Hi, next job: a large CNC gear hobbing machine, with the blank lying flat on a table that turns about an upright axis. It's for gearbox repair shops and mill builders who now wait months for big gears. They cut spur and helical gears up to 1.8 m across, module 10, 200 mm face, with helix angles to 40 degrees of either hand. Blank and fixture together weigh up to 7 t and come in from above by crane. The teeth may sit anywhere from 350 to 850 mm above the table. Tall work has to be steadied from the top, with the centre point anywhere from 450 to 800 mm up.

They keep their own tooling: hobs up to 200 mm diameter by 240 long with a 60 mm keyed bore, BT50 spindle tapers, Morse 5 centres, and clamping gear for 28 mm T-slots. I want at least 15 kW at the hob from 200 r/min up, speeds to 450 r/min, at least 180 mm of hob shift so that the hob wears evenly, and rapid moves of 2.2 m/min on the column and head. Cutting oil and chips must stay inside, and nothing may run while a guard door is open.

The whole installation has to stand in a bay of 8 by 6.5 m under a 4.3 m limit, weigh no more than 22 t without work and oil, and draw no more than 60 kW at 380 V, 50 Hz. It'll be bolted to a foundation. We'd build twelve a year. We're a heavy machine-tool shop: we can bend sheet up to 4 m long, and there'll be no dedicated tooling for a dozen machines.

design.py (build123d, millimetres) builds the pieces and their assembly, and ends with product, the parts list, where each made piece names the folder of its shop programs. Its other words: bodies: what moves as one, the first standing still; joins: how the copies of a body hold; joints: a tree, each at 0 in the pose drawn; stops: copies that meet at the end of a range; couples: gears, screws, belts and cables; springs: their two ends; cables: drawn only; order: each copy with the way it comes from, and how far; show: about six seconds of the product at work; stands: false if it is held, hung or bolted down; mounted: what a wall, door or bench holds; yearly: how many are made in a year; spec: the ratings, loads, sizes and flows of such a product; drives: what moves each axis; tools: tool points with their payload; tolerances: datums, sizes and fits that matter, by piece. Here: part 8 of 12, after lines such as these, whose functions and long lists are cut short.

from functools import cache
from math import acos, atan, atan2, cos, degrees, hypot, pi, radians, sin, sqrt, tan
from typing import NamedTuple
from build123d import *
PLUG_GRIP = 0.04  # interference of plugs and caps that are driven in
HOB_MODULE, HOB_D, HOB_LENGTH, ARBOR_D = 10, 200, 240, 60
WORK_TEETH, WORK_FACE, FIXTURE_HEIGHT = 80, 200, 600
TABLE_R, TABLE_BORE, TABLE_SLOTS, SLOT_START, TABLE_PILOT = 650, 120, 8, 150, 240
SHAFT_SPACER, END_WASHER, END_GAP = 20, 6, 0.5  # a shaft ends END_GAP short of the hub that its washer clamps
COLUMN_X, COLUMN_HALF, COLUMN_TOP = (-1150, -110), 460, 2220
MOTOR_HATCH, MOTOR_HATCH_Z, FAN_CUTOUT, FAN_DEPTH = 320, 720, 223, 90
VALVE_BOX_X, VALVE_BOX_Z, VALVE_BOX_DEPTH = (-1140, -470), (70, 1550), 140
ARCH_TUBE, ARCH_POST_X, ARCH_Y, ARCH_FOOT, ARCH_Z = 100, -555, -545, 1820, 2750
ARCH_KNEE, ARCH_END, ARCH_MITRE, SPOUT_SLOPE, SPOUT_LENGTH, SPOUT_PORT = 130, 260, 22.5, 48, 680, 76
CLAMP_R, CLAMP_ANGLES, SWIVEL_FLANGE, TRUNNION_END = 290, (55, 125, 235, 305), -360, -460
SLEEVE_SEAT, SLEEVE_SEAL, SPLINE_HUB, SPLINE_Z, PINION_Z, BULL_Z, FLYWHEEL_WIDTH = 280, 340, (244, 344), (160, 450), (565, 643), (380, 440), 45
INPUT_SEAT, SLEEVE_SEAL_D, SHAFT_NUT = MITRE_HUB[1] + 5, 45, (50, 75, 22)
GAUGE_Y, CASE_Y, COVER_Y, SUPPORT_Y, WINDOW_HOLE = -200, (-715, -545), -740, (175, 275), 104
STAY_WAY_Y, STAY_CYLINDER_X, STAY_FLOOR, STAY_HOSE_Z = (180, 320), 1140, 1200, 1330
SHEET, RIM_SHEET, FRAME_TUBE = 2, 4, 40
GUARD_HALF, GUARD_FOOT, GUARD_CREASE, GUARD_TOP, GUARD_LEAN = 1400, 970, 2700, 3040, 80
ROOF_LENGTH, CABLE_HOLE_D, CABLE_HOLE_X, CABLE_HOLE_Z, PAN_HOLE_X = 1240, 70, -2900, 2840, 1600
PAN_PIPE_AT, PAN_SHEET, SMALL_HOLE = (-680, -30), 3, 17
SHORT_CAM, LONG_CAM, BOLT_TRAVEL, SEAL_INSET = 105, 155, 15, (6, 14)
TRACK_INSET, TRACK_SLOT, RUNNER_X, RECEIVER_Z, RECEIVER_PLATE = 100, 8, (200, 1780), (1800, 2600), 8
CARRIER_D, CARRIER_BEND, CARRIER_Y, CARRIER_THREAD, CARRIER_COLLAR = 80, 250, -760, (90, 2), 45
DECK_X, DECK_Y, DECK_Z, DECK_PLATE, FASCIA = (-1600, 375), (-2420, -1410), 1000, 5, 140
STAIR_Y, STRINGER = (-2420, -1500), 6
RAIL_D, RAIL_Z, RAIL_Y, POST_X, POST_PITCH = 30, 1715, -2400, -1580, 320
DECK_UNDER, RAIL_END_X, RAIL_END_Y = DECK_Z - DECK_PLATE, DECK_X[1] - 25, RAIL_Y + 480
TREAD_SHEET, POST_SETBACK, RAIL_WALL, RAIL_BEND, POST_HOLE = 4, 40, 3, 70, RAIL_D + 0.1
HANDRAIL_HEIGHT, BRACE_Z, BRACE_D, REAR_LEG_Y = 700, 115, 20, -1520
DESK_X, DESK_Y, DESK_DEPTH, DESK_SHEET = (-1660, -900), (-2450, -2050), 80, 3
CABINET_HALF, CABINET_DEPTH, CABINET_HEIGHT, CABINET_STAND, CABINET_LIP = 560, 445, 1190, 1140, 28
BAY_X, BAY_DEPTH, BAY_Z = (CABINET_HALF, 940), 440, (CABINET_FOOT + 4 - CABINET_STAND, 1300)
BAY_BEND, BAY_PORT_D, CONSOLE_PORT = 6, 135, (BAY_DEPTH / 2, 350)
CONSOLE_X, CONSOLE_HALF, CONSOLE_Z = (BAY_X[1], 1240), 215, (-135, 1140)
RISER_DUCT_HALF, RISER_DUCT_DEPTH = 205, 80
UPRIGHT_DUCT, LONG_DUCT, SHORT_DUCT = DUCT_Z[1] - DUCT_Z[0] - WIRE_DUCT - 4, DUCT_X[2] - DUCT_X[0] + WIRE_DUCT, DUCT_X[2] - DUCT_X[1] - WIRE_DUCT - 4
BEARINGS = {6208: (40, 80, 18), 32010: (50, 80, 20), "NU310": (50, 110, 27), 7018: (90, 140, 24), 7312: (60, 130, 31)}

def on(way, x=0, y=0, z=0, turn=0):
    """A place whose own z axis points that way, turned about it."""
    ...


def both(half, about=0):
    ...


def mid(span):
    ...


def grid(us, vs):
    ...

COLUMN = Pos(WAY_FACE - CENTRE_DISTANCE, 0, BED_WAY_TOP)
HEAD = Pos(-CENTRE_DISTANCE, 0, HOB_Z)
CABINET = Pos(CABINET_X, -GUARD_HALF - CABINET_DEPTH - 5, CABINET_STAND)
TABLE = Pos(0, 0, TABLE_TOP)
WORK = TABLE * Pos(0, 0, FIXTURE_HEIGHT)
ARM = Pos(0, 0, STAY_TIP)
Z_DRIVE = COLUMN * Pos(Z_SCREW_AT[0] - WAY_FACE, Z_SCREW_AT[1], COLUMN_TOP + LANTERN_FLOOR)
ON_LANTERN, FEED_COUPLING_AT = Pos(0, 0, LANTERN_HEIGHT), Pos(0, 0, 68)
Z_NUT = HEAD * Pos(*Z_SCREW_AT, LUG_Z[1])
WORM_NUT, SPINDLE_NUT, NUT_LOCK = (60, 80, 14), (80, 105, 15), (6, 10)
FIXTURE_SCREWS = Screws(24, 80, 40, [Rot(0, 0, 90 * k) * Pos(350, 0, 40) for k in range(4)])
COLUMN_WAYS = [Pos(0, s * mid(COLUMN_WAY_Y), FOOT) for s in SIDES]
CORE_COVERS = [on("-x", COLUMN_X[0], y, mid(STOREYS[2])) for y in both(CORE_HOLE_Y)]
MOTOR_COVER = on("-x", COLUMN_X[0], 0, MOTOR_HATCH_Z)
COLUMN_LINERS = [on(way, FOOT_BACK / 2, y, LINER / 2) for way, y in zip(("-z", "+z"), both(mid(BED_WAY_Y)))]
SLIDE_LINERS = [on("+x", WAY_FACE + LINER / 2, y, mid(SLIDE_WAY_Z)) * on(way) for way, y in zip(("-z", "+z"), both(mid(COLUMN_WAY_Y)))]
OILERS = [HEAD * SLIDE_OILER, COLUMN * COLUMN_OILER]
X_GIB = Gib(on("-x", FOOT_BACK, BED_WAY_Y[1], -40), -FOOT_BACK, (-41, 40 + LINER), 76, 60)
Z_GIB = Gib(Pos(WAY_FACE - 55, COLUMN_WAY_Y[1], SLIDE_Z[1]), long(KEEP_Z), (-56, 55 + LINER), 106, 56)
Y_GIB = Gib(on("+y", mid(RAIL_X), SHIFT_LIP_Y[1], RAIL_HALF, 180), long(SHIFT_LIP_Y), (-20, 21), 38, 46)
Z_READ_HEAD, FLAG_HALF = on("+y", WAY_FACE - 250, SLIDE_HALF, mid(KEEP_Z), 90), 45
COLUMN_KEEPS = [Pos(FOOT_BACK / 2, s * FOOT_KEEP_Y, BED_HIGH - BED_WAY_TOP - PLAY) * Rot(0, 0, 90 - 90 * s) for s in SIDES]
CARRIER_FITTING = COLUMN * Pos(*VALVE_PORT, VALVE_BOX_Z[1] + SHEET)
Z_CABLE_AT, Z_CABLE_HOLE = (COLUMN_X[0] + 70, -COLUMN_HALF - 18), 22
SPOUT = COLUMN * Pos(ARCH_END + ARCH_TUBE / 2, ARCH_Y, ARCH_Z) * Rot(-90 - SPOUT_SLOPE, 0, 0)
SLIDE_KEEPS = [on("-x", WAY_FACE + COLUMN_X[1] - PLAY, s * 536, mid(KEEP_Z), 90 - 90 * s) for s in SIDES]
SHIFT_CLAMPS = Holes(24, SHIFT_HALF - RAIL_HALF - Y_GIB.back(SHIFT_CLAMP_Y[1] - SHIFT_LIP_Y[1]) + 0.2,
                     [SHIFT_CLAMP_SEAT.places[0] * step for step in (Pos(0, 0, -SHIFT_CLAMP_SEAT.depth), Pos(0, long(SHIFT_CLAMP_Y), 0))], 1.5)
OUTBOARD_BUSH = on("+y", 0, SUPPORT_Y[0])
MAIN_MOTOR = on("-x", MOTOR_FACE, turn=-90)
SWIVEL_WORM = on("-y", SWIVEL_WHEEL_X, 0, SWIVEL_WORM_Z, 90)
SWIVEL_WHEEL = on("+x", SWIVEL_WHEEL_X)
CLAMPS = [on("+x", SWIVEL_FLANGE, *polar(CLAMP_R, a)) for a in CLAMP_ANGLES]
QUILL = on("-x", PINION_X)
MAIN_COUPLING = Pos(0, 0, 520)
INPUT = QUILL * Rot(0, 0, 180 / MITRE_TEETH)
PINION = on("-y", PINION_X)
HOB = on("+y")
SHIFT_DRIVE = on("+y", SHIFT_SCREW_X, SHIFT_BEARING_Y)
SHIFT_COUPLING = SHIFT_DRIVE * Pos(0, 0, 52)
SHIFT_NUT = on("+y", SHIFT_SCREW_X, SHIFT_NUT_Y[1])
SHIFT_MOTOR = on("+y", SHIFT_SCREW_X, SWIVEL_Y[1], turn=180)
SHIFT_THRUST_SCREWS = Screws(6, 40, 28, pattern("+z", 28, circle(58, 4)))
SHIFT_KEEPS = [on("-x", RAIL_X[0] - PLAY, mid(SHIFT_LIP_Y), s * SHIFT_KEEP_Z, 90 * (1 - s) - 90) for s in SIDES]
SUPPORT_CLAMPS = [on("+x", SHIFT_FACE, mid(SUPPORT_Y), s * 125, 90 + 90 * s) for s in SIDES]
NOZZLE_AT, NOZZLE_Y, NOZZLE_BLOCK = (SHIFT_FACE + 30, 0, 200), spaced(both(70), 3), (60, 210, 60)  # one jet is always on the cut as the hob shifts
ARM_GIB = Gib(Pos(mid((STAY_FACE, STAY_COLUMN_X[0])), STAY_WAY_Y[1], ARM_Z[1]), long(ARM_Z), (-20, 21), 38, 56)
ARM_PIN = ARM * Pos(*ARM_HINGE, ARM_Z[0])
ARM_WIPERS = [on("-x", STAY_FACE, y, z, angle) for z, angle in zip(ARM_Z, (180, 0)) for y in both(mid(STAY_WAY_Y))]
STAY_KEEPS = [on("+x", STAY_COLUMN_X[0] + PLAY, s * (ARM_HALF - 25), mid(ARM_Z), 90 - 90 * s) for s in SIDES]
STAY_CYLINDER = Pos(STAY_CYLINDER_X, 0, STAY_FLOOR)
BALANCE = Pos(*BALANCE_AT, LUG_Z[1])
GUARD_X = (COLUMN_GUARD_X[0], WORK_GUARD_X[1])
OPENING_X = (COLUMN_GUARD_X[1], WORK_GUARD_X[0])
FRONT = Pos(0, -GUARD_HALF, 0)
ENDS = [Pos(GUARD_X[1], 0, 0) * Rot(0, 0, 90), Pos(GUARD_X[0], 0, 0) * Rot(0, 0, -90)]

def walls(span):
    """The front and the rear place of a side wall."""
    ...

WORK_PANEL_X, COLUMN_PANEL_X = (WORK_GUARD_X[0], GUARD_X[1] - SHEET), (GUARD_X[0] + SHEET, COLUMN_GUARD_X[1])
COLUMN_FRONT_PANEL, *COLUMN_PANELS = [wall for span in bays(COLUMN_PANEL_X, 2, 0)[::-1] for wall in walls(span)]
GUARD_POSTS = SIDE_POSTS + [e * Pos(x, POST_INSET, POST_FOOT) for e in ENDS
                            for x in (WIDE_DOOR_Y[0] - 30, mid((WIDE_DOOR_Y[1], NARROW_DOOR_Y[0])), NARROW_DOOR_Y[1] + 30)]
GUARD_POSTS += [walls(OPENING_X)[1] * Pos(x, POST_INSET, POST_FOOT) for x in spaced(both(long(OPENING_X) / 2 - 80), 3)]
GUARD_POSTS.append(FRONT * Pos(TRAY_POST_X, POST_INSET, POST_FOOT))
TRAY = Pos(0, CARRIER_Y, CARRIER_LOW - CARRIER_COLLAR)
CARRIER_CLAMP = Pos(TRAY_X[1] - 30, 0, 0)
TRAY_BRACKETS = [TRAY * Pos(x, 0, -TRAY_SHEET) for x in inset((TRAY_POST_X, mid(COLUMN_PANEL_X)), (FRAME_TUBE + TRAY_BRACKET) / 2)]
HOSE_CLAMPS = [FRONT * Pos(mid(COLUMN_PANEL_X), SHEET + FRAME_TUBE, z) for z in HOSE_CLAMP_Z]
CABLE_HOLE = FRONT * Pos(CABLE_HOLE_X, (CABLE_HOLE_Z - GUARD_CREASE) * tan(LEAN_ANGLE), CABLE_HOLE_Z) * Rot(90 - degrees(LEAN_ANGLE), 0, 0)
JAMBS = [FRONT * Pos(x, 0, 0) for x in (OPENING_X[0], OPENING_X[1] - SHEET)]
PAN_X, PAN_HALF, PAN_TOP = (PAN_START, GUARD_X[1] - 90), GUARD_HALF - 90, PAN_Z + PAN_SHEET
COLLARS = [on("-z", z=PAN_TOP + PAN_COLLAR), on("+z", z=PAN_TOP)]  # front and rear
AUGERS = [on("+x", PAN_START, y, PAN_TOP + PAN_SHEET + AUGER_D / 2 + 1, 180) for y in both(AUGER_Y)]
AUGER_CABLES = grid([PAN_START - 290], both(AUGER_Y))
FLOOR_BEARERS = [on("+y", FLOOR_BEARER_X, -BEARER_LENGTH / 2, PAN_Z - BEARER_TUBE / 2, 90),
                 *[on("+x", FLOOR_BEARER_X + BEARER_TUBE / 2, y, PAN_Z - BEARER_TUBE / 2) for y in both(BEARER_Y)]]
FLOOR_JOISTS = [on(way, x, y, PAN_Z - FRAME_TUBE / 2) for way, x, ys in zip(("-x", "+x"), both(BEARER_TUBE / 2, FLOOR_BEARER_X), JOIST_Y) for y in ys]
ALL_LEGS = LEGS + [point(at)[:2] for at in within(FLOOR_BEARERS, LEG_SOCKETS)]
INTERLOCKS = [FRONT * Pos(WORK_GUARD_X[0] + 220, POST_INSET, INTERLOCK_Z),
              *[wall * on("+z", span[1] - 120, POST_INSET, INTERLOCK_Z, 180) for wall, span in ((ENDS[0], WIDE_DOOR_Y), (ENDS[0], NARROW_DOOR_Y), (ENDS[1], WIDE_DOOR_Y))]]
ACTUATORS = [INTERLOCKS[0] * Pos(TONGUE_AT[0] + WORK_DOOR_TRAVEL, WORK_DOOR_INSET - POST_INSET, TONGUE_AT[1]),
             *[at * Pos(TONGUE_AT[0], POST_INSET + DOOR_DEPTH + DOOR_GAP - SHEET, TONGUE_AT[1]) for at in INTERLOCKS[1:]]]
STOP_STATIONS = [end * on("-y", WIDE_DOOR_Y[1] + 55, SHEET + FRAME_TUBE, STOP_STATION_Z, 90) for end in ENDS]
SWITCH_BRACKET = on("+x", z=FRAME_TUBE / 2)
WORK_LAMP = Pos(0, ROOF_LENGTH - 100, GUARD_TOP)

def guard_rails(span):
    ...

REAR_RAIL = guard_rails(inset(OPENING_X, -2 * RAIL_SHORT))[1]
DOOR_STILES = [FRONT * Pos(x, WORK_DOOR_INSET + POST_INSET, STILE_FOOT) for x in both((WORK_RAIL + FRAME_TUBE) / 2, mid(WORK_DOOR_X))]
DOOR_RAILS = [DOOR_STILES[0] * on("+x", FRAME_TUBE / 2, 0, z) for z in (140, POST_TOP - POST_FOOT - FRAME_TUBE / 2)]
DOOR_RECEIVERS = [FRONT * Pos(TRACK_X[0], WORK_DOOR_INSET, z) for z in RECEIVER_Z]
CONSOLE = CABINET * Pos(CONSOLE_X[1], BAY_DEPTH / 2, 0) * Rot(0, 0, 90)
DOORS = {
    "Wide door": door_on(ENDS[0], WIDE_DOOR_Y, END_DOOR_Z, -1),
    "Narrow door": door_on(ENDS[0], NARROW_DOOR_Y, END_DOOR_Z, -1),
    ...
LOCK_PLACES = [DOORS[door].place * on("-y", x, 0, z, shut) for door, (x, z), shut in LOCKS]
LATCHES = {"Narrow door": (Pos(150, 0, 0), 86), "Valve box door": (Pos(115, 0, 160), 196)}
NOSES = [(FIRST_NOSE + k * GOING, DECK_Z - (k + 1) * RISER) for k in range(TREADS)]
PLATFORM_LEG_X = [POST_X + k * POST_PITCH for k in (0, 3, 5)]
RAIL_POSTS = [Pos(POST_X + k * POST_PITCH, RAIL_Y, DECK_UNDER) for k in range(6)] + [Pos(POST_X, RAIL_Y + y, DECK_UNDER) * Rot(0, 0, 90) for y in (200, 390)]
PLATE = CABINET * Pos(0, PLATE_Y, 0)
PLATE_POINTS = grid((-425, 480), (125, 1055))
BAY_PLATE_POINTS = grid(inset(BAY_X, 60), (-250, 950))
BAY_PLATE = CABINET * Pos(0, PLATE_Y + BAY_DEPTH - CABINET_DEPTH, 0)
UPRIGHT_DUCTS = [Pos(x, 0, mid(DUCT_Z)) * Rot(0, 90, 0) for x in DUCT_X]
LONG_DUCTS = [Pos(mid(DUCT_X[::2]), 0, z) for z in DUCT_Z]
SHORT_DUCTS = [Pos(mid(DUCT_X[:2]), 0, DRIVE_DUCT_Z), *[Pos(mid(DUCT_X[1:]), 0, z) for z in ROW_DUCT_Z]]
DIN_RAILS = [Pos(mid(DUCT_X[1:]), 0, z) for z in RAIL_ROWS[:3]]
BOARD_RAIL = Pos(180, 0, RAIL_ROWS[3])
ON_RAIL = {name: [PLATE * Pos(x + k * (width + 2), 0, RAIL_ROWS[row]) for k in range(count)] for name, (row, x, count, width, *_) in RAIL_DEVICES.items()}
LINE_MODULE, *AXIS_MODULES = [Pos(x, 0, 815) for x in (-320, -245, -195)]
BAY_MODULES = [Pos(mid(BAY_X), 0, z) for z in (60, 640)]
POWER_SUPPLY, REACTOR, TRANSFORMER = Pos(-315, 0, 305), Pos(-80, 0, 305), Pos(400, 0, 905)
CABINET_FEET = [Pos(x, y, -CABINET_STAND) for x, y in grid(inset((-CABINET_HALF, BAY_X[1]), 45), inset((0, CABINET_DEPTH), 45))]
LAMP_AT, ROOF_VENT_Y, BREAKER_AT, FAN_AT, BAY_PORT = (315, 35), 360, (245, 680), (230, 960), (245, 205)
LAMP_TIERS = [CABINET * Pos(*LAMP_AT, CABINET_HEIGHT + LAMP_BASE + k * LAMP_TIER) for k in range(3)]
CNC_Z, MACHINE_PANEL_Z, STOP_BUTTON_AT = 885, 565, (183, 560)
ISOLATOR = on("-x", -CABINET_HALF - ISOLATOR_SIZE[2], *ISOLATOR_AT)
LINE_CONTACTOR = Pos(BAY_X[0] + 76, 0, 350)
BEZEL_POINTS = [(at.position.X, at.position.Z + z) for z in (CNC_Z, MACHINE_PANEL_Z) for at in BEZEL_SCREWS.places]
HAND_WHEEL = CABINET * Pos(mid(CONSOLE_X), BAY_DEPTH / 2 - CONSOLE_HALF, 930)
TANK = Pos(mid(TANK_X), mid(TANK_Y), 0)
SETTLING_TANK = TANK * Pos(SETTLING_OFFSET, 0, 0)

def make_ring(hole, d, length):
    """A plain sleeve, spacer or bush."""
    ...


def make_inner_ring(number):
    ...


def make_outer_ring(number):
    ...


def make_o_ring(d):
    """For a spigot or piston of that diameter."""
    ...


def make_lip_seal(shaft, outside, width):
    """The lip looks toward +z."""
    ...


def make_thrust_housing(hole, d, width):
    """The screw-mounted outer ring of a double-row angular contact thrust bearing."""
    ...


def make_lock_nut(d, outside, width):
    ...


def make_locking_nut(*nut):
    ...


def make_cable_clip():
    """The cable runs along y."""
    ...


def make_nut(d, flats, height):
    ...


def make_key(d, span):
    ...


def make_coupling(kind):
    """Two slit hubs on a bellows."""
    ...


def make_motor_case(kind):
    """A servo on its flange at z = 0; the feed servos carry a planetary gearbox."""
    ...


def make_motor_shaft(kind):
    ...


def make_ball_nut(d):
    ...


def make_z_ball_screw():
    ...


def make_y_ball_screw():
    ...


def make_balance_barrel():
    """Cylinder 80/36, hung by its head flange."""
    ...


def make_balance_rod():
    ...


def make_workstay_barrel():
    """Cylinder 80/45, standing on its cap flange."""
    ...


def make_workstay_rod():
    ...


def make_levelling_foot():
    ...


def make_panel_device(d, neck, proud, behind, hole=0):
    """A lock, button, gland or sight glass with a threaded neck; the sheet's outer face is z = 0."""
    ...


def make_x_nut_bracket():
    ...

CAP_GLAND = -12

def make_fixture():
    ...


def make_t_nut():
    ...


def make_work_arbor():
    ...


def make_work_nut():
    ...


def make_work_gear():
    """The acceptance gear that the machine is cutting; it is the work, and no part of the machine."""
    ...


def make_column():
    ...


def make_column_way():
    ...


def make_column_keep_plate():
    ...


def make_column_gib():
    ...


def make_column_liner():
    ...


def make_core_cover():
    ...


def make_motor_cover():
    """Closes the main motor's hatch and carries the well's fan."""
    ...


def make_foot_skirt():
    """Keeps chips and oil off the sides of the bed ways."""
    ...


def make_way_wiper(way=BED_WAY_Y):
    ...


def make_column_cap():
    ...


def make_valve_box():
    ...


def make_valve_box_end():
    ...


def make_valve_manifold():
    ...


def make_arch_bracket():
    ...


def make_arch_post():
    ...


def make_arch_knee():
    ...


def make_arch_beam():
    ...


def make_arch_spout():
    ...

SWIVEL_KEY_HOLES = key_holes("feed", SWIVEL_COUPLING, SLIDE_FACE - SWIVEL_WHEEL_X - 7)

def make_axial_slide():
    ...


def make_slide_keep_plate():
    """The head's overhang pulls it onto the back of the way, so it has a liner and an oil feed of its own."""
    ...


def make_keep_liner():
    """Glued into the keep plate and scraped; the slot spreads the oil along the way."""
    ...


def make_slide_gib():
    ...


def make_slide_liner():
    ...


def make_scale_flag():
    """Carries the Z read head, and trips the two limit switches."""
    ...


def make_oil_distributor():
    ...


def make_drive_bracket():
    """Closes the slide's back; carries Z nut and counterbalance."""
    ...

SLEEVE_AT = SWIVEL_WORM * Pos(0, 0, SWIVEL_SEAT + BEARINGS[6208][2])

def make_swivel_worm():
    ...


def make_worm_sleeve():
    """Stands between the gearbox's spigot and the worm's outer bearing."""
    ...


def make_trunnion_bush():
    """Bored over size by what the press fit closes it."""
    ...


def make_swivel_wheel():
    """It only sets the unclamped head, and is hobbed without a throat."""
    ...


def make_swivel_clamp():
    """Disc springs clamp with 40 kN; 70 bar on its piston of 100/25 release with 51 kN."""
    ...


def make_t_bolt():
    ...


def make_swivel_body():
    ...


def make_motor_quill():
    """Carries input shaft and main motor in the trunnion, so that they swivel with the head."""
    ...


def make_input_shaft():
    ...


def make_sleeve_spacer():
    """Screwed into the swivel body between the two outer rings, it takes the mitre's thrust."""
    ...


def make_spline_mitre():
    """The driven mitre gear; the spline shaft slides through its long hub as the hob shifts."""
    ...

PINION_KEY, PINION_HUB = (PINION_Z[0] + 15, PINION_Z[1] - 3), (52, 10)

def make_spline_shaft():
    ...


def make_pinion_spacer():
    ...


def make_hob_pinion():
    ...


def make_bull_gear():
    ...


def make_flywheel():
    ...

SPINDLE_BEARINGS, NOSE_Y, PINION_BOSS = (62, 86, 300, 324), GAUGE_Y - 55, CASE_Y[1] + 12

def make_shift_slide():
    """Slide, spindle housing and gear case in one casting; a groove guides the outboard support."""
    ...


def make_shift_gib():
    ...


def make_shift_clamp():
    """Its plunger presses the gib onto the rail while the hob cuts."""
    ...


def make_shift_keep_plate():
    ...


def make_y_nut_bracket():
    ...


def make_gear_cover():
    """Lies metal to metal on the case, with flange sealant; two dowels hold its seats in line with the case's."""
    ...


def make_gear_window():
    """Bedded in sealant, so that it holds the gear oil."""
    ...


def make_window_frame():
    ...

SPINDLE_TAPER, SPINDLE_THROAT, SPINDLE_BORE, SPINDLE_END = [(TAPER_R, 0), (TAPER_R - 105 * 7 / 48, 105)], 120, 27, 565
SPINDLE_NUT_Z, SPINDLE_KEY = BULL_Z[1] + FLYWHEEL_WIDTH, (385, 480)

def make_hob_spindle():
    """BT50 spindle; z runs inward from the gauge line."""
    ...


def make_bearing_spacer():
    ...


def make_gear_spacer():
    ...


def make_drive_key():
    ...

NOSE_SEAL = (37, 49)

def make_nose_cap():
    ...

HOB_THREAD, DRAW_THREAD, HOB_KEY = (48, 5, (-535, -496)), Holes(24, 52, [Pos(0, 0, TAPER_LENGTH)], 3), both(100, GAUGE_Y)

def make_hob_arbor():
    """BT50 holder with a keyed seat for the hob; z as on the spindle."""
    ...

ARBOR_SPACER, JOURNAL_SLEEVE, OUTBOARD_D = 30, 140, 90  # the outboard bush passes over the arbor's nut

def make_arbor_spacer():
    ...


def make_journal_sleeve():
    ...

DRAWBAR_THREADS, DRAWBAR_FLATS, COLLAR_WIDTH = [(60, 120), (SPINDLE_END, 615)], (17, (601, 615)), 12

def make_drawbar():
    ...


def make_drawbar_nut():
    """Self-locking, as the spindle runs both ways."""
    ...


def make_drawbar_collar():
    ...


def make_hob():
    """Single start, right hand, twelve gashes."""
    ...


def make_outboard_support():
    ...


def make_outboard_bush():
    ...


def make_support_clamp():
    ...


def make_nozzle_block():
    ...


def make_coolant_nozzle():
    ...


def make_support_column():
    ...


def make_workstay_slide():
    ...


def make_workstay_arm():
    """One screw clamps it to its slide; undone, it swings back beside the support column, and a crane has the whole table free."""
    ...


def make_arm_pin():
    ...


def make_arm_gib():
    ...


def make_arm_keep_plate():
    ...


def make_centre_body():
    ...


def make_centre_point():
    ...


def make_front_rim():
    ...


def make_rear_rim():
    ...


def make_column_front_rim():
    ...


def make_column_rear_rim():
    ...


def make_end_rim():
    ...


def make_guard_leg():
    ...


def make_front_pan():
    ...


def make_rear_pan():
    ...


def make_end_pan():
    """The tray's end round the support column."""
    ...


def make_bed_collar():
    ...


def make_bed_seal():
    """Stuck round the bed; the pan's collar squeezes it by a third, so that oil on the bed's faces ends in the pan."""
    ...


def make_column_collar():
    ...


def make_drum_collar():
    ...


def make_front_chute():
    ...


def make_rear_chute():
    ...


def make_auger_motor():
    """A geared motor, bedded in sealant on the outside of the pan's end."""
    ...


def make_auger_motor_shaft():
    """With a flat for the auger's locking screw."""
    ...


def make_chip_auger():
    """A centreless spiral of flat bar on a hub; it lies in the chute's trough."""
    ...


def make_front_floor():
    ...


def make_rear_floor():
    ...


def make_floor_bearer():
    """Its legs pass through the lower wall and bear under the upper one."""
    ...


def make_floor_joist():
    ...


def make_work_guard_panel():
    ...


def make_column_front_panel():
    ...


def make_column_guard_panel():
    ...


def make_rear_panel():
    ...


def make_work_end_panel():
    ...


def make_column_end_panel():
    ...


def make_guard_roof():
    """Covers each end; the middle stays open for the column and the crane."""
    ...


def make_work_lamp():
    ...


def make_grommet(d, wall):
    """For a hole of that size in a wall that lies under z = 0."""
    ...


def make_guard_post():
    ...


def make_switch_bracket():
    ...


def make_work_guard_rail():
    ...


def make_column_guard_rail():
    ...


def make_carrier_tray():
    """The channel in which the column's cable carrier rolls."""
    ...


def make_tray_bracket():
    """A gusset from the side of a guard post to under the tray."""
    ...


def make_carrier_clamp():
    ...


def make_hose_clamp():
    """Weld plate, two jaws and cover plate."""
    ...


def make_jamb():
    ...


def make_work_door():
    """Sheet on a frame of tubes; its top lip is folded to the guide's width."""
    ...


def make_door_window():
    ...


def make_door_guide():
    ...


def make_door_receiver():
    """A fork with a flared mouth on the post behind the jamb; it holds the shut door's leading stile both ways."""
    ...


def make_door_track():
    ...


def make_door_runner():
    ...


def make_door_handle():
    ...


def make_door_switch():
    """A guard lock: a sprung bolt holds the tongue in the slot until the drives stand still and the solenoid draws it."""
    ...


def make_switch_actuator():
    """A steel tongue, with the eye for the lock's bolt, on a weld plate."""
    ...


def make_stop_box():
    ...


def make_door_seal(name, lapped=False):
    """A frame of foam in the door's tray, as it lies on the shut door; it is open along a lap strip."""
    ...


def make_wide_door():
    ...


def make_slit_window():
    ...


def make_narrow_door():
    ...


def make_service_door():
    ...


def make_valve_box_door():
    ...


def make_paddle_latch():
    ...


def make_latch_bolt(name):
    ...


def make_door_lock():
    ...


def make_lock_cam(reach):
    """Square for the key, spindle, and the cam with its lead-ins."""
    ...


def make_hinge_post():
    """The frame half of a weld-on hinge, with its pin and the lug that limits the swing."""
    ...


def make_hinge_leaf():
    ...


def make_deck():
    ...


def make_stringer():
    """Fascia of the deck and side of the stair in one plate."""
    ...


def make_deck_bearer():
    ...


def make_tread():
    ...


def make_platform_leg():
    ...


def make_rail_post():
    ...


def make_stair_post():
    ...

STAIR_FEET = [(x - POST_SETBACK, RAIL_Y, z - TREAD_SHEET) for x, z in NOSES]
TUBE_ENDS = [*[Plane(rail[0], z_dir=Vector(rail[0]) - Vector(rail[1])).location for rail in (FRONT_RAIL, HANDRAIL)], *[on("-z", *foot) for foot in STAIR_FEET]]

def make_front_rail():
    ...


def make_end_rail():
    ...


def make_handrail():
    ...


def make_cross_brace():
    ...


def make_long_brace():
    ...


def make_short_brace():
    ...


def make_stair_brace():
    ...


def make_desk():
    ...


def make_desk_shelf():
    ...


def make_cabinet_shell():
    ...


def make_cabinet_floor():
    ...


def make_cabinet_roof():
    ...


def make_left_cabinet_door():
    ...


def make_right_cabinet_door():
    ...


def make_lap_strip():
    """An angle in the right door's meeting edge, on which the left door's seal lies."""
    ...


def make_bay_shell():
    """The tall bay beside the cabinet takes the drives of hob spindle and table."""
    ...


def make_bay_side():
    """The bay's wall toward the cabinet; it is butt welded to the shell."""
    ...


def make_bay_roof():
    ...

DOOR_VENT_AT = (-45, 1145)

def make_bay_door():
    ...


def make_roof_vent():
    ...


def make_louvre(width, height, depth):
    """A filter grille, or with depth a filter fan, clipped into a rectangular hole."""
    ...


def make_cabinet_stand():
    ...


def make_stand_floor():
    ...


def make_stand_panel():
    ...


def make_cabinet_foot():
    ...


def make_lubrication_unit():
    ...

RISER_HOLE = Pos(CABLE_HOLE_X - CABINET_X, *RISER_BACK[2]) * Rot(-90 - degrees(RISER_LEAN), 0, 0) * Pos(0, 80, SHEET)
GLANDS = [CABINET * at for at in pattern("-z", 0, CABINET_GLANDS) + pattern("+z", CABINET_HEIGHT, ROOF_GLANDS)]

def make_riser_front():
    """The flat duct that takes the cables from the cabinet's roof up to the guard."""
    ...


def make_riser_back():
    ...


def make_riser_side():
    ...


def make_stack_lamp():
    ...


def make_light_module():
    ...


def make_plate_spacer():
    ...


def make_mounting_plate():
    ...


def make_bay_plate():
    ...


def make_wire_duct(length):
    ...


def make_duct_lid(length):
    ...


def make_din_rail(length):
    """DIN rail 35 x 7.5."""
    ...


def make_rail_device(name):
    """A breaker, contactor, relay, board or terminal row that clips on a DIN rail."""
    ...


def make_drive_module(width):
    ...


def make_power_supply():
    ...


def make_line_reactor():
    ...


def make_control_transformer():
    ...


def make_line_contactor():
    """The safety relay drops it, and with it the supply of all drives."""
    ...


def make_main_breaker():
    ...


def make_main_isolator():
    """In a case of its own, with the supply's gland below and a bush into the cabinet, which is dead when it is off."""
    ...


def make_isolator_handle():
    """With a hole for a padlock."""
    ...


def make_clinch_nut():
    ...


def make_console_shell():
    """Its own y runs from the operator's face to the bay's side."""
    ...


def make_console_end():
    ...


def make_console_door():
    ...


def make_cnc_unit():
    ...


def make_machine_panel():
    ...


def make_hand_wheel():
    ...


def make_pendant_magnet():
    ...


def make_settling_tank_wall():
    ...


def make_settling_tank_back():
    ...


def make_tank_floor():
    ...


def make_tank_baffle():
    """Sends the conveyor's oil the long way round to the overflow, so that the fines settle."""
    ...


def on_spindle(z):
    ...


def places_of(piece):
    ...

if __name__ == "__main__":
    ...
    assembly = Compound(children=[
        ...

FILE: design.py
        TABLE * Pos(0, 0, CAP_GLAND) * make_o_ring(TABLE_BORE),  # Cap O-ring-1
        TABLE * make_fixture(),  # Fixture-1
        *[TABLE * at * Pos(0, 0, -FIXTURE_SCREWS.grip) * make_t_nut() for at in FIXTURE_SCREWS.places],  # T-nut
        WORK * make_work_arbor(),  # Work arbor-1
        WORK * make_work_gear(),  # Work gear-1
        WORK * Pos(0, 0, WORK_FACE) * make_work_nut(),  # Work nut-1
        # Column
        COLUMN * make_column(),  # Column-1
        *[COLUMN * at * make_column_way() for at in COLUMN_WAYS],  # Column way
        *[COLUMN * at * make_column_liner() for at in COLUMN_LINERS],  # Column liner
        *[COLUMN * at * make_core_cover() for at in CORE_COVERS],  # Core cover
        COLUMN * MOTOR_COVER * make_motor_cover(),  # Motor cover-1
        *[COLUMN * at * make_column_keep_plate() for at in COLUMN_KEEPS],  # Column keep plate
        *[COLUMN * at * make_foot_skirt() for at in COLUMN_KEEPS],  # Foot skirt
        COLUMN * X_GIB.place * make_column_gib(),  # Column gib-1
        *[at * make_way_wiper() for at in places_of("Way wiper")],  # Way wiper
        COLUMN * make_x_nut_bracket(),  # X nut bracket-1
        COLUMN * make_column_cap(),  # Column cap-1
        HEAD * BALANCE * make_balance_rod(),  # Balance rod-1
        *[at * make_nut(30, 46, 25.6) for at in places_of("Rod nut")],  # Rod nut
        COLUMN * make_valve_box(),  # Valve box-1
        *[COLUMN * Pos(mid(VALVE_BOX_X), -COLUMN_HALF - VALVE_BOX_DEPTH / 2, z) * make_valve_box_end() for z in (VALVE_BOX_Z[0] - SHEET, VALVE_BOX_Z[1])],  # Valve box end
        CARRIER_FITTING * make_panel_device(104, CARRIER_THREAD[0], CARRIER_COLLAR, 18, CARRIER_D),  # Carrier fitting-1
        CARRIER_FITTING * on("-z", z=-SHEET) * make_lock_nut(CARRIER_THREAD[0], 110, 10),  # Carrier nut-1
        *[at * make_grommet(Z_CABLE_HOLE, SHEET) for at in places_of("Small grommet")],  # Small grommet
        *[at * make_cable_clip() for at in places_of("Cable clip")],  # Cable clip
        COLUMN * make_valve_manifold(),  # Valve manifold-1
        COLUMN * make_arch_bracket(),  # Arch bracket-1
        COLUMN * Pos(ARCH_POST_X, ARCH_Y, ARCH_FOOT) * make_arch_post(),  # Arch post-1
        COLUMN * Pos(ARCH_POST_X, ARCH_Y, ARCH_Z - ARCH_KNEE) * Rot(0, 2 * ARCH_MITRE, 0) * make_arch_knee(),  # Arch knee-1
        COLUMN * on("+x", ARCH_POST_X + ARCH_KNEE, ARCH_Y, ARCH_Z) * make_arch_beam(),  # Arch beam-1
        SPOUT * make_arch_spout(),  # Arch spout-1
        Z_DRIVE * ON_LANTERN * make_motor_case("feed"),  # Z motor-1
        Z_DRIVE * ON_LANTERN * make_motor_shaft("feed"),  # Z motor shaft-1
        Z_DRIVE * make_z_ball_screw(),  # Z ball screw-1
        Z_NUT * make_ball_nut(63),  # Z ball nut-1
        # Axial slide
        HEAD * make_axial_slide(),  # Axial slide-1
        *[HEAD * at * make_slide_keep_plate() for at in SLIDE_KEEPS],  # Slide keep plate
        HEAD * Z_GIB.place * make_slide_gib(),  # Slide gib-1
        *[HEAD * at * make_slide_liner() for at in SLIDE_LINERS],  # Slide liner
        *[HEAD * at * make_keep_liner() for at in SLIDE_KEEPS],  # Keep liner
        HEAD * Z_READ_HEAD * make_scale_flag(),  # Scale flag-1
        *[HEAD * at * make_panel_device(18, SWIVEL_KEY_HOLES.d + PLUG_GRIP, 2, 8) for at in SWIVEL_KEY_HOLES.places],  # Key hole cap
        *[at * make_oil_distributor() for at in OILERS],  # Oil distributor
        HEAD * make_drive_bracket(),  # Drive bracket-1
        HEAD * BALANCE * make_balance_barrel(),  # Balance barrel-1
        HEAD * on("+x", TRUNNION_END + END_GAP) * make_trunnion_bush(),  # Trunnion bush-1
        HEAD * SLEEVE_AT * make_worm_sleeve(),  # Worm sleeve-1
        HEAD * SWIVEL_WORM * make_swivel_worm(),  # Swivel worm-1
        # Hob head
        HEAD * make_swivel_body(),  # Swivel body-1
        HEAD * SWIVEL_WHEEL * make_swivel_wheel(),  # Swivel wheel-1
        *[HEAD * at * make_swivel_clamp() for at in CLAMPS],  # Swivel clamp
        *[HEAD * at * make_t_bolt() for at in CLAMPS],  # T-bolt
        HEAD * SHIFT_DRIVE * make_thrust_housing(40, 75, SHIFT_THRUST_SCREWS.grip),  # Y thrust bearing outer-1
        HEAD * SHIFT_DRIVE * make_ring(25, 40, SHIFT_THRUST_SCREWS.grip),  # Y thrust bearing inner-1
        HEAD * SHIFT_MOTOR * make_motor_case("shift"),  # Y motor-1
        HEAD * SHIFT_MOTOR * make_motor_shaft("shift"),  # Y motor shaft-1
        HEAD * SHIFT_DRIVE * make_y_ball_screw(),  # Y ball screw-1
        HEAD * SHIFT_DRIVE * Pos(0, 0, SHIFT_THRUST_SCREWS.grip) * make_lock_nut(25, 44, 16),  # Y lock nut-1
        HEAD * SHIFT_COUPLING * make_coupling("shift"),  # Y coupling-1
        HEAD * SHIFT_NUT * make_ball_nut(32),  # Y ball nut-1
        HEAD * make_y_nut_bracket(),  # Y nut bracket-1
        HEAD * QUILL * make_motor_quill(),  # Motor quill-1
        HEAD * MAIN_MOTOR * make_motor_case("main"),  # Main motor-1
        HEAD * MAIN_MOTOR * make_motor_shaft("main"),  # Main motor shaft-1
        HEAD * INPUT * make_input_shaft(),  # Input shaft-1
        HEAD * INPUT * MAIN_COUPLING * make_coupling("main"),  # Main coupling-1
        HEAD * PINION * make_spline_mitre(),  # Spline mitre-1
        HEAD * PINION * make_sleeve_spacer(),  # Sleeve spacer-1
        HEAD * PINION * on("-z", z=SLEEVE_SEAL) * make_lip_seal(SLEEVE_SEAL_D, 80, 8),  # Sleeve seal-1
        HEAD * PINION * Pos(0, 0, -PINION_BOSS) * make_lip_seal(48, 70, 10),  # Pinion seal-1
        HEAD * PINION * Pos(0, 0, PINION_Z[1]) * make_pinion_spacer(),  # Pinion spacer-1
        HEAD * PINION * make_spline_shaft(),  # Spline shaft-1
        HEAD * PINION * Pos(0, 0, PINION_Z[0]) * make_hob_pinion(),  # Hob pinion-1
        HEAD * PINION * make_key(40, PINION_KEY),  # Pinion key-1
        HEAD * make_shift_slide(),  # Shift slide-1
        *[HEAD * at * make_shift_keep_plate() for at in SHIFT_KEEPS],  # Shift keep plate
        HEAD * Y_GIB.place * make_shift_gib(),  # Shift gib-1
        *[HEAD * at * make_shift_clamp() for at in SHIFT_CLAMPS.places],  # Shift clamp
        HEAD * make_gear_cover(),  # Gear cover-1
        HEAD * make_gear_window(),  # Gear window-1
        HEAD * make_window_frame(),  # Window frame-1
        HEAD * on("+y", y=COVER_Y) * make_lip_seal(70, 100, 10),  # Spindle seal-1
        on_spindle(NOSE_SEAL[0]) * make_lip_seal(105, 130, 12),  # Nose seal-1
        on_spindle(0) * make_nose_cap(),  # Nose cap-1
        HEAD * make_outboard_support(),  # Outboard support-1
        HEAD * OUTBOARD_BUSH * make_outboard_bush(),  # Outboard bush-1
        *[HEAD * at * make_support_clamp() for at in SUPPORT_CLAMPS],  # Support clamp
        HEAD * make_nozzle_block(),  # Nozzle block-1
        *[HEAD * Pos(0, y, 0) * make_coolant_nozzle() for y in NOZZLE_Y],  # Coolant nozzle
        *[on_spindle(z) * make_inner_ring(7018) for z in SPINDLE_BEARINGS],  # Spindle bearing inner
        *[on_spindle(z) * make_outer_ring(7018) for z in SPINDLE_BEARINGS],  # Spindle bearing outer
        on_spindle(0) * make_hob_spindle(),  # Hob spindle-1
        *[on_spindle(0) * Rot(0, 0, angle) * make_drive_key() for angle in (0, 180)],  # Drive key
        on_spindle(SPINDLE_BEARINGS[1] + BEARINGS[7018][2]) * make_bearing_spacer(),  # Bearing spacer-1
        on_spindle(SPINDLE_BEARINGS[3] + BEARINGS[7018][2]) * make_gear_spacer(),  # Gear spacer-1
        on_spindle(BULL_Z[0]) * make_bull_gear(),  # Bull gear-1
        on_spindle(BULL_Z[1]) * make_flywheel(),  # Flywheel-1
        on_spindle(0) * make_key(85, SPINDLE_KEY),  # Spindle key-1
        on_spindle(SPINDLE_NUT_Z) * make_locking_nut(*SPINDLE_NUT),  # Spindle nut-1
        on_spindle(0) * make_hob_arbor(),  # Hob arbor-1
        on_spindle(0) * make_drawbar(),  # Drawbar-1
        on_spindle(SPINDLE_END) * make_drawbar_collar(),  # Drawbar collar-1
        on_spindle(SPINDLE_END + COLLAR_WIDTH) * make_drawbar_nut(),  # Drawbar nut-1
        HEAD * HOB * make_hob(),  # Hob-1
        on_spindle(0) * make_key(ARBOR_D, HOB_KEY),  # Hob key-1
        *[HEAD * on(way, y=y) * make_arbor_spacer() for way, y in zip(("-y", "+y"), both(HOB_LENGTH / 2))],  # Arbor spacer
        HEAD * HOB * Pos(0, 0, HOB_LENGTH / 2 + ARBOR_SPACER) * make_journal_sleeve(),  # Journal sleeve-1
        HEAD * HOB * Pos(0, 0, HOB_LENGTH / 2 + ARBOR_SPACER + JOURNAL_SLEEVE) * make_nut(48, 75, 38),  # Arbor nut-1
        # Support column and workstay
        Location() * make_support_column(),  # Support column-1
        STAY_CYLINDER * make_workstay_barrel(),  # Workstay barrel-1
        STAY_CYLINDER * make_workstay_rod(),  # Workstay rod-1
        ARM * make_workstay_slide(),  # Workstay slide-1
        ARM * make_workstay_arm(),  # Workstay arm-1
        ARM_PIN * make_arm_pin(),  # Arm pin-1
        *[ARM * at * make_arm_keep_plate() for at in STAY_KEEPS],  # Arm keep plate
        ARM * ARM_GIB.place * make_arm_gib(),  # Arm gib-1
        *[ARM * at * make_way_wiper(STAY_WAY_Y) for at in ARM_WIPERS],  # Arm wiper
        ARM * make_centre_body(),  # Centre body-1
        ARM * make_centre_point(),  # Centre point-1
        # Rim and guards
        walls(GUARD_X)[0] * make_front_rim(),  # Front rim-1
        walls(GUARD_X)[1] * make_rear_rim(),  # Rear rim-1
        walls(GUARD_X)[0] * make_column_front_rim(),  # Column front rim-1
        walls(GUARD_X)[1] * make_column_rear_rim(),  # Column rear rim-1
        *[at * make_end_rim() for at in ENDS],  # End rim
        *[Pos(x, y, 0) * make_guard_leg() for x, y in ALL_LEGS],  # Guard leg
        *[Pos(x, y, 0) * make_levelling_foot() for x, y in ALL_LEGS],  # Levelling foot
        Location() * make_front_pan(),  # Front pan-1
        Location() * make_rear_pan(),  # Rear pan-1
        Location() * make_end_pan(),  # End pan-1
        *[at * make_bed_collar() for at in COLLARS],  # Bed collar
        Location() * make_bed_seal(),  # Bed seal-1
        *[at * make_drum_collar() for at in COLLARS],  # Drum collar
        *[at * make_column_collar() for at in COLLARS],  # Column collar
        Location() * make_front_chute(),  # Front chute-1
        Location() * make_rear_chute(),  # Rear chute-1
        *[at * make_auger_motor() for at in AUGERS],  # Auger motor
        *[at * make_auger_motor_shaft() for at in AUGERS],  # Auger motor shaft
        *[at * make_chip_auger() for at in AUGERS],  # Chip auger
        Location() * make_front_floor(),  # Front floor-1
        Location() * make_rear_floor(),  # Rear floor-1
        *[at * make_floor_bearer() for at in FLOOR_BEARERS],  # Floor bearer
        *[at * make_floor_joist() for at in FLOOR_JOISTS],  # Floor joist
        *[Pos(x, y, PAN_TOP) * make_grommet(SMALL_HOLE, PAN_SHEET) for x, y in (PAN_PIPE_AT, *AUGER_CABLES)],  # Pan grommet
        *[at * make_work_guard_panel() for at in walls(WORK_PANEL_X)],  # Work guard panel
        COLUMN_FRONT_PANEL * make_column_front_panel(),  # Column front panel-1
        *[at * make_column_guard_panel() for at in COLUMN_PANELS],  # Column guard panel
        walls(OPENING_X)[1] * make_rear_panel(),  # Rear panel-1
        ENDS[0] * make_work_end_panel(),  # Work end panel-1
        ENDS[1] * make_column_end_panel(),  # Column end panel-1
        *[at * make_guard_roof() for at in ENDS],  # Guard roof
        *[at * make_guard_post() for at in (*GUARD_POSTS, REAR_RAIL, *DOOR_STILES)],  # Guard post
        *[at * SWITCH_BRACKET * make_switch_bracket() for at in INTERLOCKS + STOP_STATIONS],  # Switch bracket
        *[end * WORK_LAMP * make_work_lamp() for end in ENDS],  # Work lamp
        *[at * make_grommet(CABLE_HOLE_D, SHEET) for at in (CABLE_HOLE, CABINET * on("+x", BAY_X[1], *CONSOLE_PORT), CABINET * RISER_HOLE)],  # Cable grommet
        *[at * make_work_guard_rail() for at in guard_rails(WORK_PANEL_X) + DOOR_RAILS],  # Work guard rail
        *[at * make_door_receiver() for at in DOOR_RECEIVERS],  # Door receiver
        *[at * make_column_guard_rail() for at in guard_rails(COLUMN_PANEL_X)],  # Column guard rail
        TRAY * make_carrier_tray(),  # Carrier tray-1
        *[at * make_tray_bracket() for at in TRAY_BRACKETS],  # Tray bracket
        TRAY * CARRIER_CLAMP * make_carrier_clamp(),  # Carrier clamp-1
        *[at * make_hose_clamp() for at in HOSE_CLAMPS],  # Hose clamp
        *[at * make_jamb() for at in JAMBS],  # Jamb
        FRONT * make_door_guide(),  # Door guide-1
        FRONT * make_door_track(),  # Door track-1
        *[at * make_door_switch() for at in INTERLOCKS],  # Door switch
        *[at * make_switch_actuator() for at in ACTUATORS],  # Switch actuator
        *[at * make_stop_box() for at in STOP_STATIONS],  # Stop box
        FRONT * make_work_door(),  # Work door-1
        FRONT * make_door_window(),  # Door window-1
        FRONT * make_door_handle(),  # Door handle-1
        *[FRONT * Pos(x, TRACK_INSET, GUARD_FOOT) * make_door_runner() for x in RUNNER_X],  # Door runner

        # Hinged doors
        DOORS["Wide door"].place * make_wide_door(),  # Wide door-1
        DOORS["Narrow door"].place * make_narrow_door(),  # Narrow door-1
        DOORS["Service door"].place * make_service_door(),  # Service door-1
        DOORS["Left cabinet door"].place * make_left_cabinet_door(),  # Left cabinet door-1
        DOORS["Right cabinet door"].place * make_right_cabinet_door(),  # Right cabinet door-1
        DOORS["Bay door"].place * make_bay_door(),  # Bay door-1
        DOORS["Console door"].place * make_console_door(),  # Console door-1
        DOORS["Valve box door"].place * make_valve_box_door(),  # Valve box door-1
        *[at * make_hinge_post() for door in DOORS.values() for at in door.hinges],  # Hinge post
        *[at * make_hinge_leaf() for door in DOORS.values() for at in door.hinges],  # Hinge leaf
        *[at * make_door_lock() for at in LOCK_PLACES],  # Door lock
        *[at * make_lock_cam(SHORT_CAM) for at in LOCK_PLACES[:-1]],  # Lock cam
        LOCK_PLACES[-1] * make_lock_cam(LONG_CAM),  # Long lock cam-1
        *[at * make_paddle_latch() for at in places_of("Paddle latch")],  # Paddle latch
        DOORS["Narrow door"].place * LATCHES["Narrow door"][0] * make_latch_bolt("Narrow door"),  # Narrow door bolt-1
        DOORS["Valve box door"].place * LATCHES["Valve box door"][0] * make_latch_bolt("Valve box door"),  # Valve box bolt-1
        *[DOORS[name].place * make_door_seal("Wide door") for name in ("Wide door", "Service door")],  # Wide door seal
        DOORS["Narrow door"].place * make_door_seal("Narrow door"),  # Narrow door seal-1
        DOORS["Left cabinet door"].place * make_door_seal("Left cabinet door"),  # Left door seal-1
        DOORS["Right cabinet door"].place * make_door_seal("Right cabinet door", True),  # Right door seal-1
        DOORS["Right cabinet door"].place * make_lap_strip(),  # Lap strip-1
        DOORS["Bay door"].place * make_door_seal("Bay door"),  # Bay door seal-1
        DOORS["Console door"].place * make_door_seal("Console door"),  # Console door seal-1
        DOORS["Wide door"].place * make_slit_window(),  # Slit window-1
        DOORS["Bay door"].place * Pos(DOOR_VENT_AT[0], 0, DOOR_VENT_AT[1]) * make_louvre(120, 30, 15),  # Outlet grille-1
        # Platform and stair
        Location() * make_deck(),  # Deck-1
        *[Pos(0, y, 0) * make_stringer() for y in (STAIR_Y[0] - STRINGER, STAIR_Y[1])],  # Stringer
        *[Pos(x, 0, DECK_UNDER) * make_deck_bearer() for x in (*PLATFORM_LEG_X, DECK_X[1] - 20)],  # Deck bearer
        *[Pos(x, 0, z) * make_tread() for x, z in NOSES],  # Tread
        *[Pos(x, y, 0) * make_platform_leg() for x, y in grid(PLATFORM_LEG_X, (RAIL_Y, REAR_LEG_Y))],  # Platform leg
        *[on("+y", x, RAIL_Y, BRACE_Z) * make_cross_brace() for x in PLATFORM_LEG_X[1:]],  # Cross brace
        *[on("+x", PLATFORM_LEG_X[0], y, BRACE_Z) * make_long_brace() for y in (RAIL_Y, REAR_LEG_Y)],  # Long brace
        on("+x", PLATFORM_LEG_X[1], RAIL_Y, BRACE_Z) * make_short_brace(),  # Short brace-1
        on("+x", PLATFORM_LEG_X[2], STAIR_Y[0] + BRACE_D / 2, BRACE_Z) * make_stair_brace(),  # Stair brace-1
        *[at * make_rail_post() for at in RAIL_POSTS],  # Rail post
        *[Pos(foot) * make_stair_post() for foot in STAIR_FEET[:-1]],  # Stair post
        Location() * make_front_rail(),  # Front rail-1
        Location() * make_end_rail(),  # End rail-1
        Location() * make_handrail(),  # Handrail-1
        *[at * make_panel_device(RAIL_D, RAIL_D - 2 * RAIL_WALL + PLUG_GRIP, 3, 12) for at in TUBE_ENDS],  # Tube cap
        Pos(mid(DESK_X), mid(DESK_Y), RAIL_Z + RAIL_D / 2) * Rot(90, 0, 0) * make_desk(),  # Desk-1
        Pos(DESK_X[1] - 230, RAIL_Y + 165, RAIL_Z + RAIL_D / 2 - 170) * Rot(90, 0, 0) * make_desk_shelf(),  # Desk shelf-1
        # Cabinet and console
        CABINET * make_cabinet_shell(),  # Cabinet shell-1
        CABINET * make_cabinet_floor(),  # Cabinet floor-1
        CABINET * make_cabinet_roof(),  # Cabinet roof-1
        CABINET * make_cabinet_stand(),  # Cabinet stand-1
        CABINET * make_stand_floor(),  # Stand floor-1
        CABINET * make_stand_panel(),  # Stand panel-1
        CABINET * make_riser_front(),  # Riser front-1
        CABINET * make_riser_back(),  # Riser back-1
        CABINET * make_bay_shell(),  # Bay shell-1
        CABINET * make_bay_side(),  # Bay side-1
        CABINET * make_bay_roof(),  # Bay roof-1
        *[CABINET * Pos(x, 0, 0) * make_riser_side() for x in (-RISER_DUCT_HALF - SHEET, RISER_DUCT_HALF)],  # Riser side
        *[CABINET * p * make_cabinet_foot() for p in CABINET_FEET],  # Cabinet foot
        CABINET * make_lubrication_unit(),  # Lubrication unit-1
        CABINET * Pos(*LAMP_AT, CABINET_HEIGHT) * make_stack_lamp(),  # Stack lamp-1
        LAMP_TIERS[0] * make_light_module(),  # Running light-1
        LAMP_TIERS[1] * make_light_module(),  # Warning light-1
        LAMP_TIERS[2] * make_light_module(),  # Alarm light-1
        *[at * make_panel_device(52, 40, 35, 15, 32) for at in GLANDS],  # Cable gland
        *[at * on("-z", z=-SHEET) * make_nut(40, 50, 8) for at in GLANDS],  # Gland nut
        CABINET * Pos(-CABINET_HALF, *FAN_AT) * Rot(0, 0, -90) * make_louvre(140, 140, 35),  # Filter fan-1
        CABINET * Pos(0, ROOF_VENT_Y, CABINET_HEIGHT) * make_roof_vent(),  # Roof vent-1
        CABINET * ISOLATOR * make_main_isolator(),  # Main isolator-1
        CABINET * make_main_breaker(),  # Main breaker-1
        BAY_PLATE * LINE_CONTACTOR * make_line_contactor(),  # Line contactor-1
        *[at * make_louvre(FAN_CUTOUT, FAN_CUTOUT, FAN_DEPTH) for at in places_of("Large filter fan")],  # Large filter fan
        CABINET * ISOLATOR * make_isolator_handle(),  # Isolator handle-1
        CABINET * on("-x", CABINET_HALF - SHEET, *BAY_PORT) * make_grommet(BAY_PORT_D, 2 * SHEET),  # Bay grommet-1
        *[PLATE * on("+y", x, 3, z) * make_plate_spacer() for x, z in PLATE_POINTS],  # Plate spacer
        *[BAY_PLATE * on("+y", x, 3, z) * make_plate_spacer() for x, z in BAY_PLATE_POINTS],  # Plate spacer
        BAY_PLATE * make_bay_plate(),  # Bay plate-1
        *[BAY_PLATE * p * make_drive_module(150) for p in BAY_MODULES],  # Motor module
        PLATE * make_mounting_plate(),  # Mounting plate-1
        *[PLATE * p * make_wire_duct(UPRIGHT_DUCT) for p in UPRIGHT_DUCTS],  # Upright wire duct
        *[PLATE * p * make_duct_lid(UPRIGHT_DUCT) for p in UPRIGHT_DUCTS],  # Upright duct lid
        *[PLATE * p * make_wire_duct(LONG_DUCT) for p in LONG_DUCTS],  # Long wire duct
        *[PLATE * p * make_duct_lid(LONG_DUCT) for p in LONG_DUCTS],  # Long duct lid
        *[PLATE * p * make_wire_duct(SHORT_DUCT) for p in SHORT_DUCTS],  # Short wire duct
        *[PLATE * p * make_duct_lid(SHORT_DUCT) for p in SHORT_DUCTS],  # Short duct lid
        *[PLATE * p * make_din_rail(440) for p in DIN_RAILS],  # DIN rail
        PLATE * BOARD_RAIL * make_din_rail(250),  # Board rail-1
        PLATE * LINE_MODULE * make_drive_module(100),  # Line module-1
        *[PLATE * p * make_drive_module(50) for p in AXIS_MODULES],  # Axis module
        PLATE * POWER_SUPPLY * make_power_supply(),  # Power supply-1
        PLATE * REACTOR * make_line_reactor(),  # Line reactor-1
        PLATE * TRANSFORMER * make_control_transformer(),  # Control transformer-1
        *[at * make_rail_device("Interface board") for at in ON_RAIL["Interface board"]],  # Interface board
        *[at * make_rail_device("Control breaker") for at in ON_RAIL["Control breaker"]],  # Control breaker
        *[at * make_rail_device("Motor breaker") for at in ON_RAIL["Motor breaker"]],  # Motor breaker
        *[at * make_rail_device("Contactor") for at in ON_RAIL["Contactor"]],  # Contactor
        *[at * make_rail_device("Relay") for at in ON_RAIL["Relay"]],  # Relay
        *[at * make_rail_device("Safety relay") for at in ON_RAIL["Safety relay"]],  # Safety relay
        *[at * make_rail_device("Terminal row") for at in ON_RAIL["Terminal row"]],  # Terminal row
        *[at * make_rail_device("Earth block") for at in ON_RAIL["Earth block"]],  # Earth block
        CONSOLE * make_console_shell(),  # Console shell-1
        *[CONSOLE * Pos(0, 0, z) * make_console_end() for z in (CONSOLE_Z[0] - SHEET, CONSOLE_Z[1])],  # Console end
        *[CONSOLE * on("+y", x, SHEET, z) * make_clinch_nut() for x, z in BEZEL_POINTS],  # Clinch nut
        CONSOLE * Pos(0, 0, CNC_Z) * make_cnc_unit(),  # CNC unit-1
        CONSOLE * Pos(0, 0, MACHINE_PANEL_Z) * make_machine_panel(),  # Machine panel-1
        *[at * make_panel_device(40, 22, 30, 45) for at in places_of("Stop button")],  # Stop button
        HAND_WHEEL * make_hand_wheel(),  # Hand wheel-1
        HAND_WHEEL * on("-y") * make_pendant_magnet(),  # Pendant magnet-1
        # Coolant and hydraulics
        *[at * make_tank_floor() for at in (TANK, SETTLING_TANK)],  # Tank floor
        SETTLING_TANK * make_settling_tank_wall(),  # Settling tank wall-1
        SETTLING_TANK * make_settling_tank_back(),  # Settling tank back-1
        SETTLING_TANK * make_tank_baffle(),  # Tank baffle-1
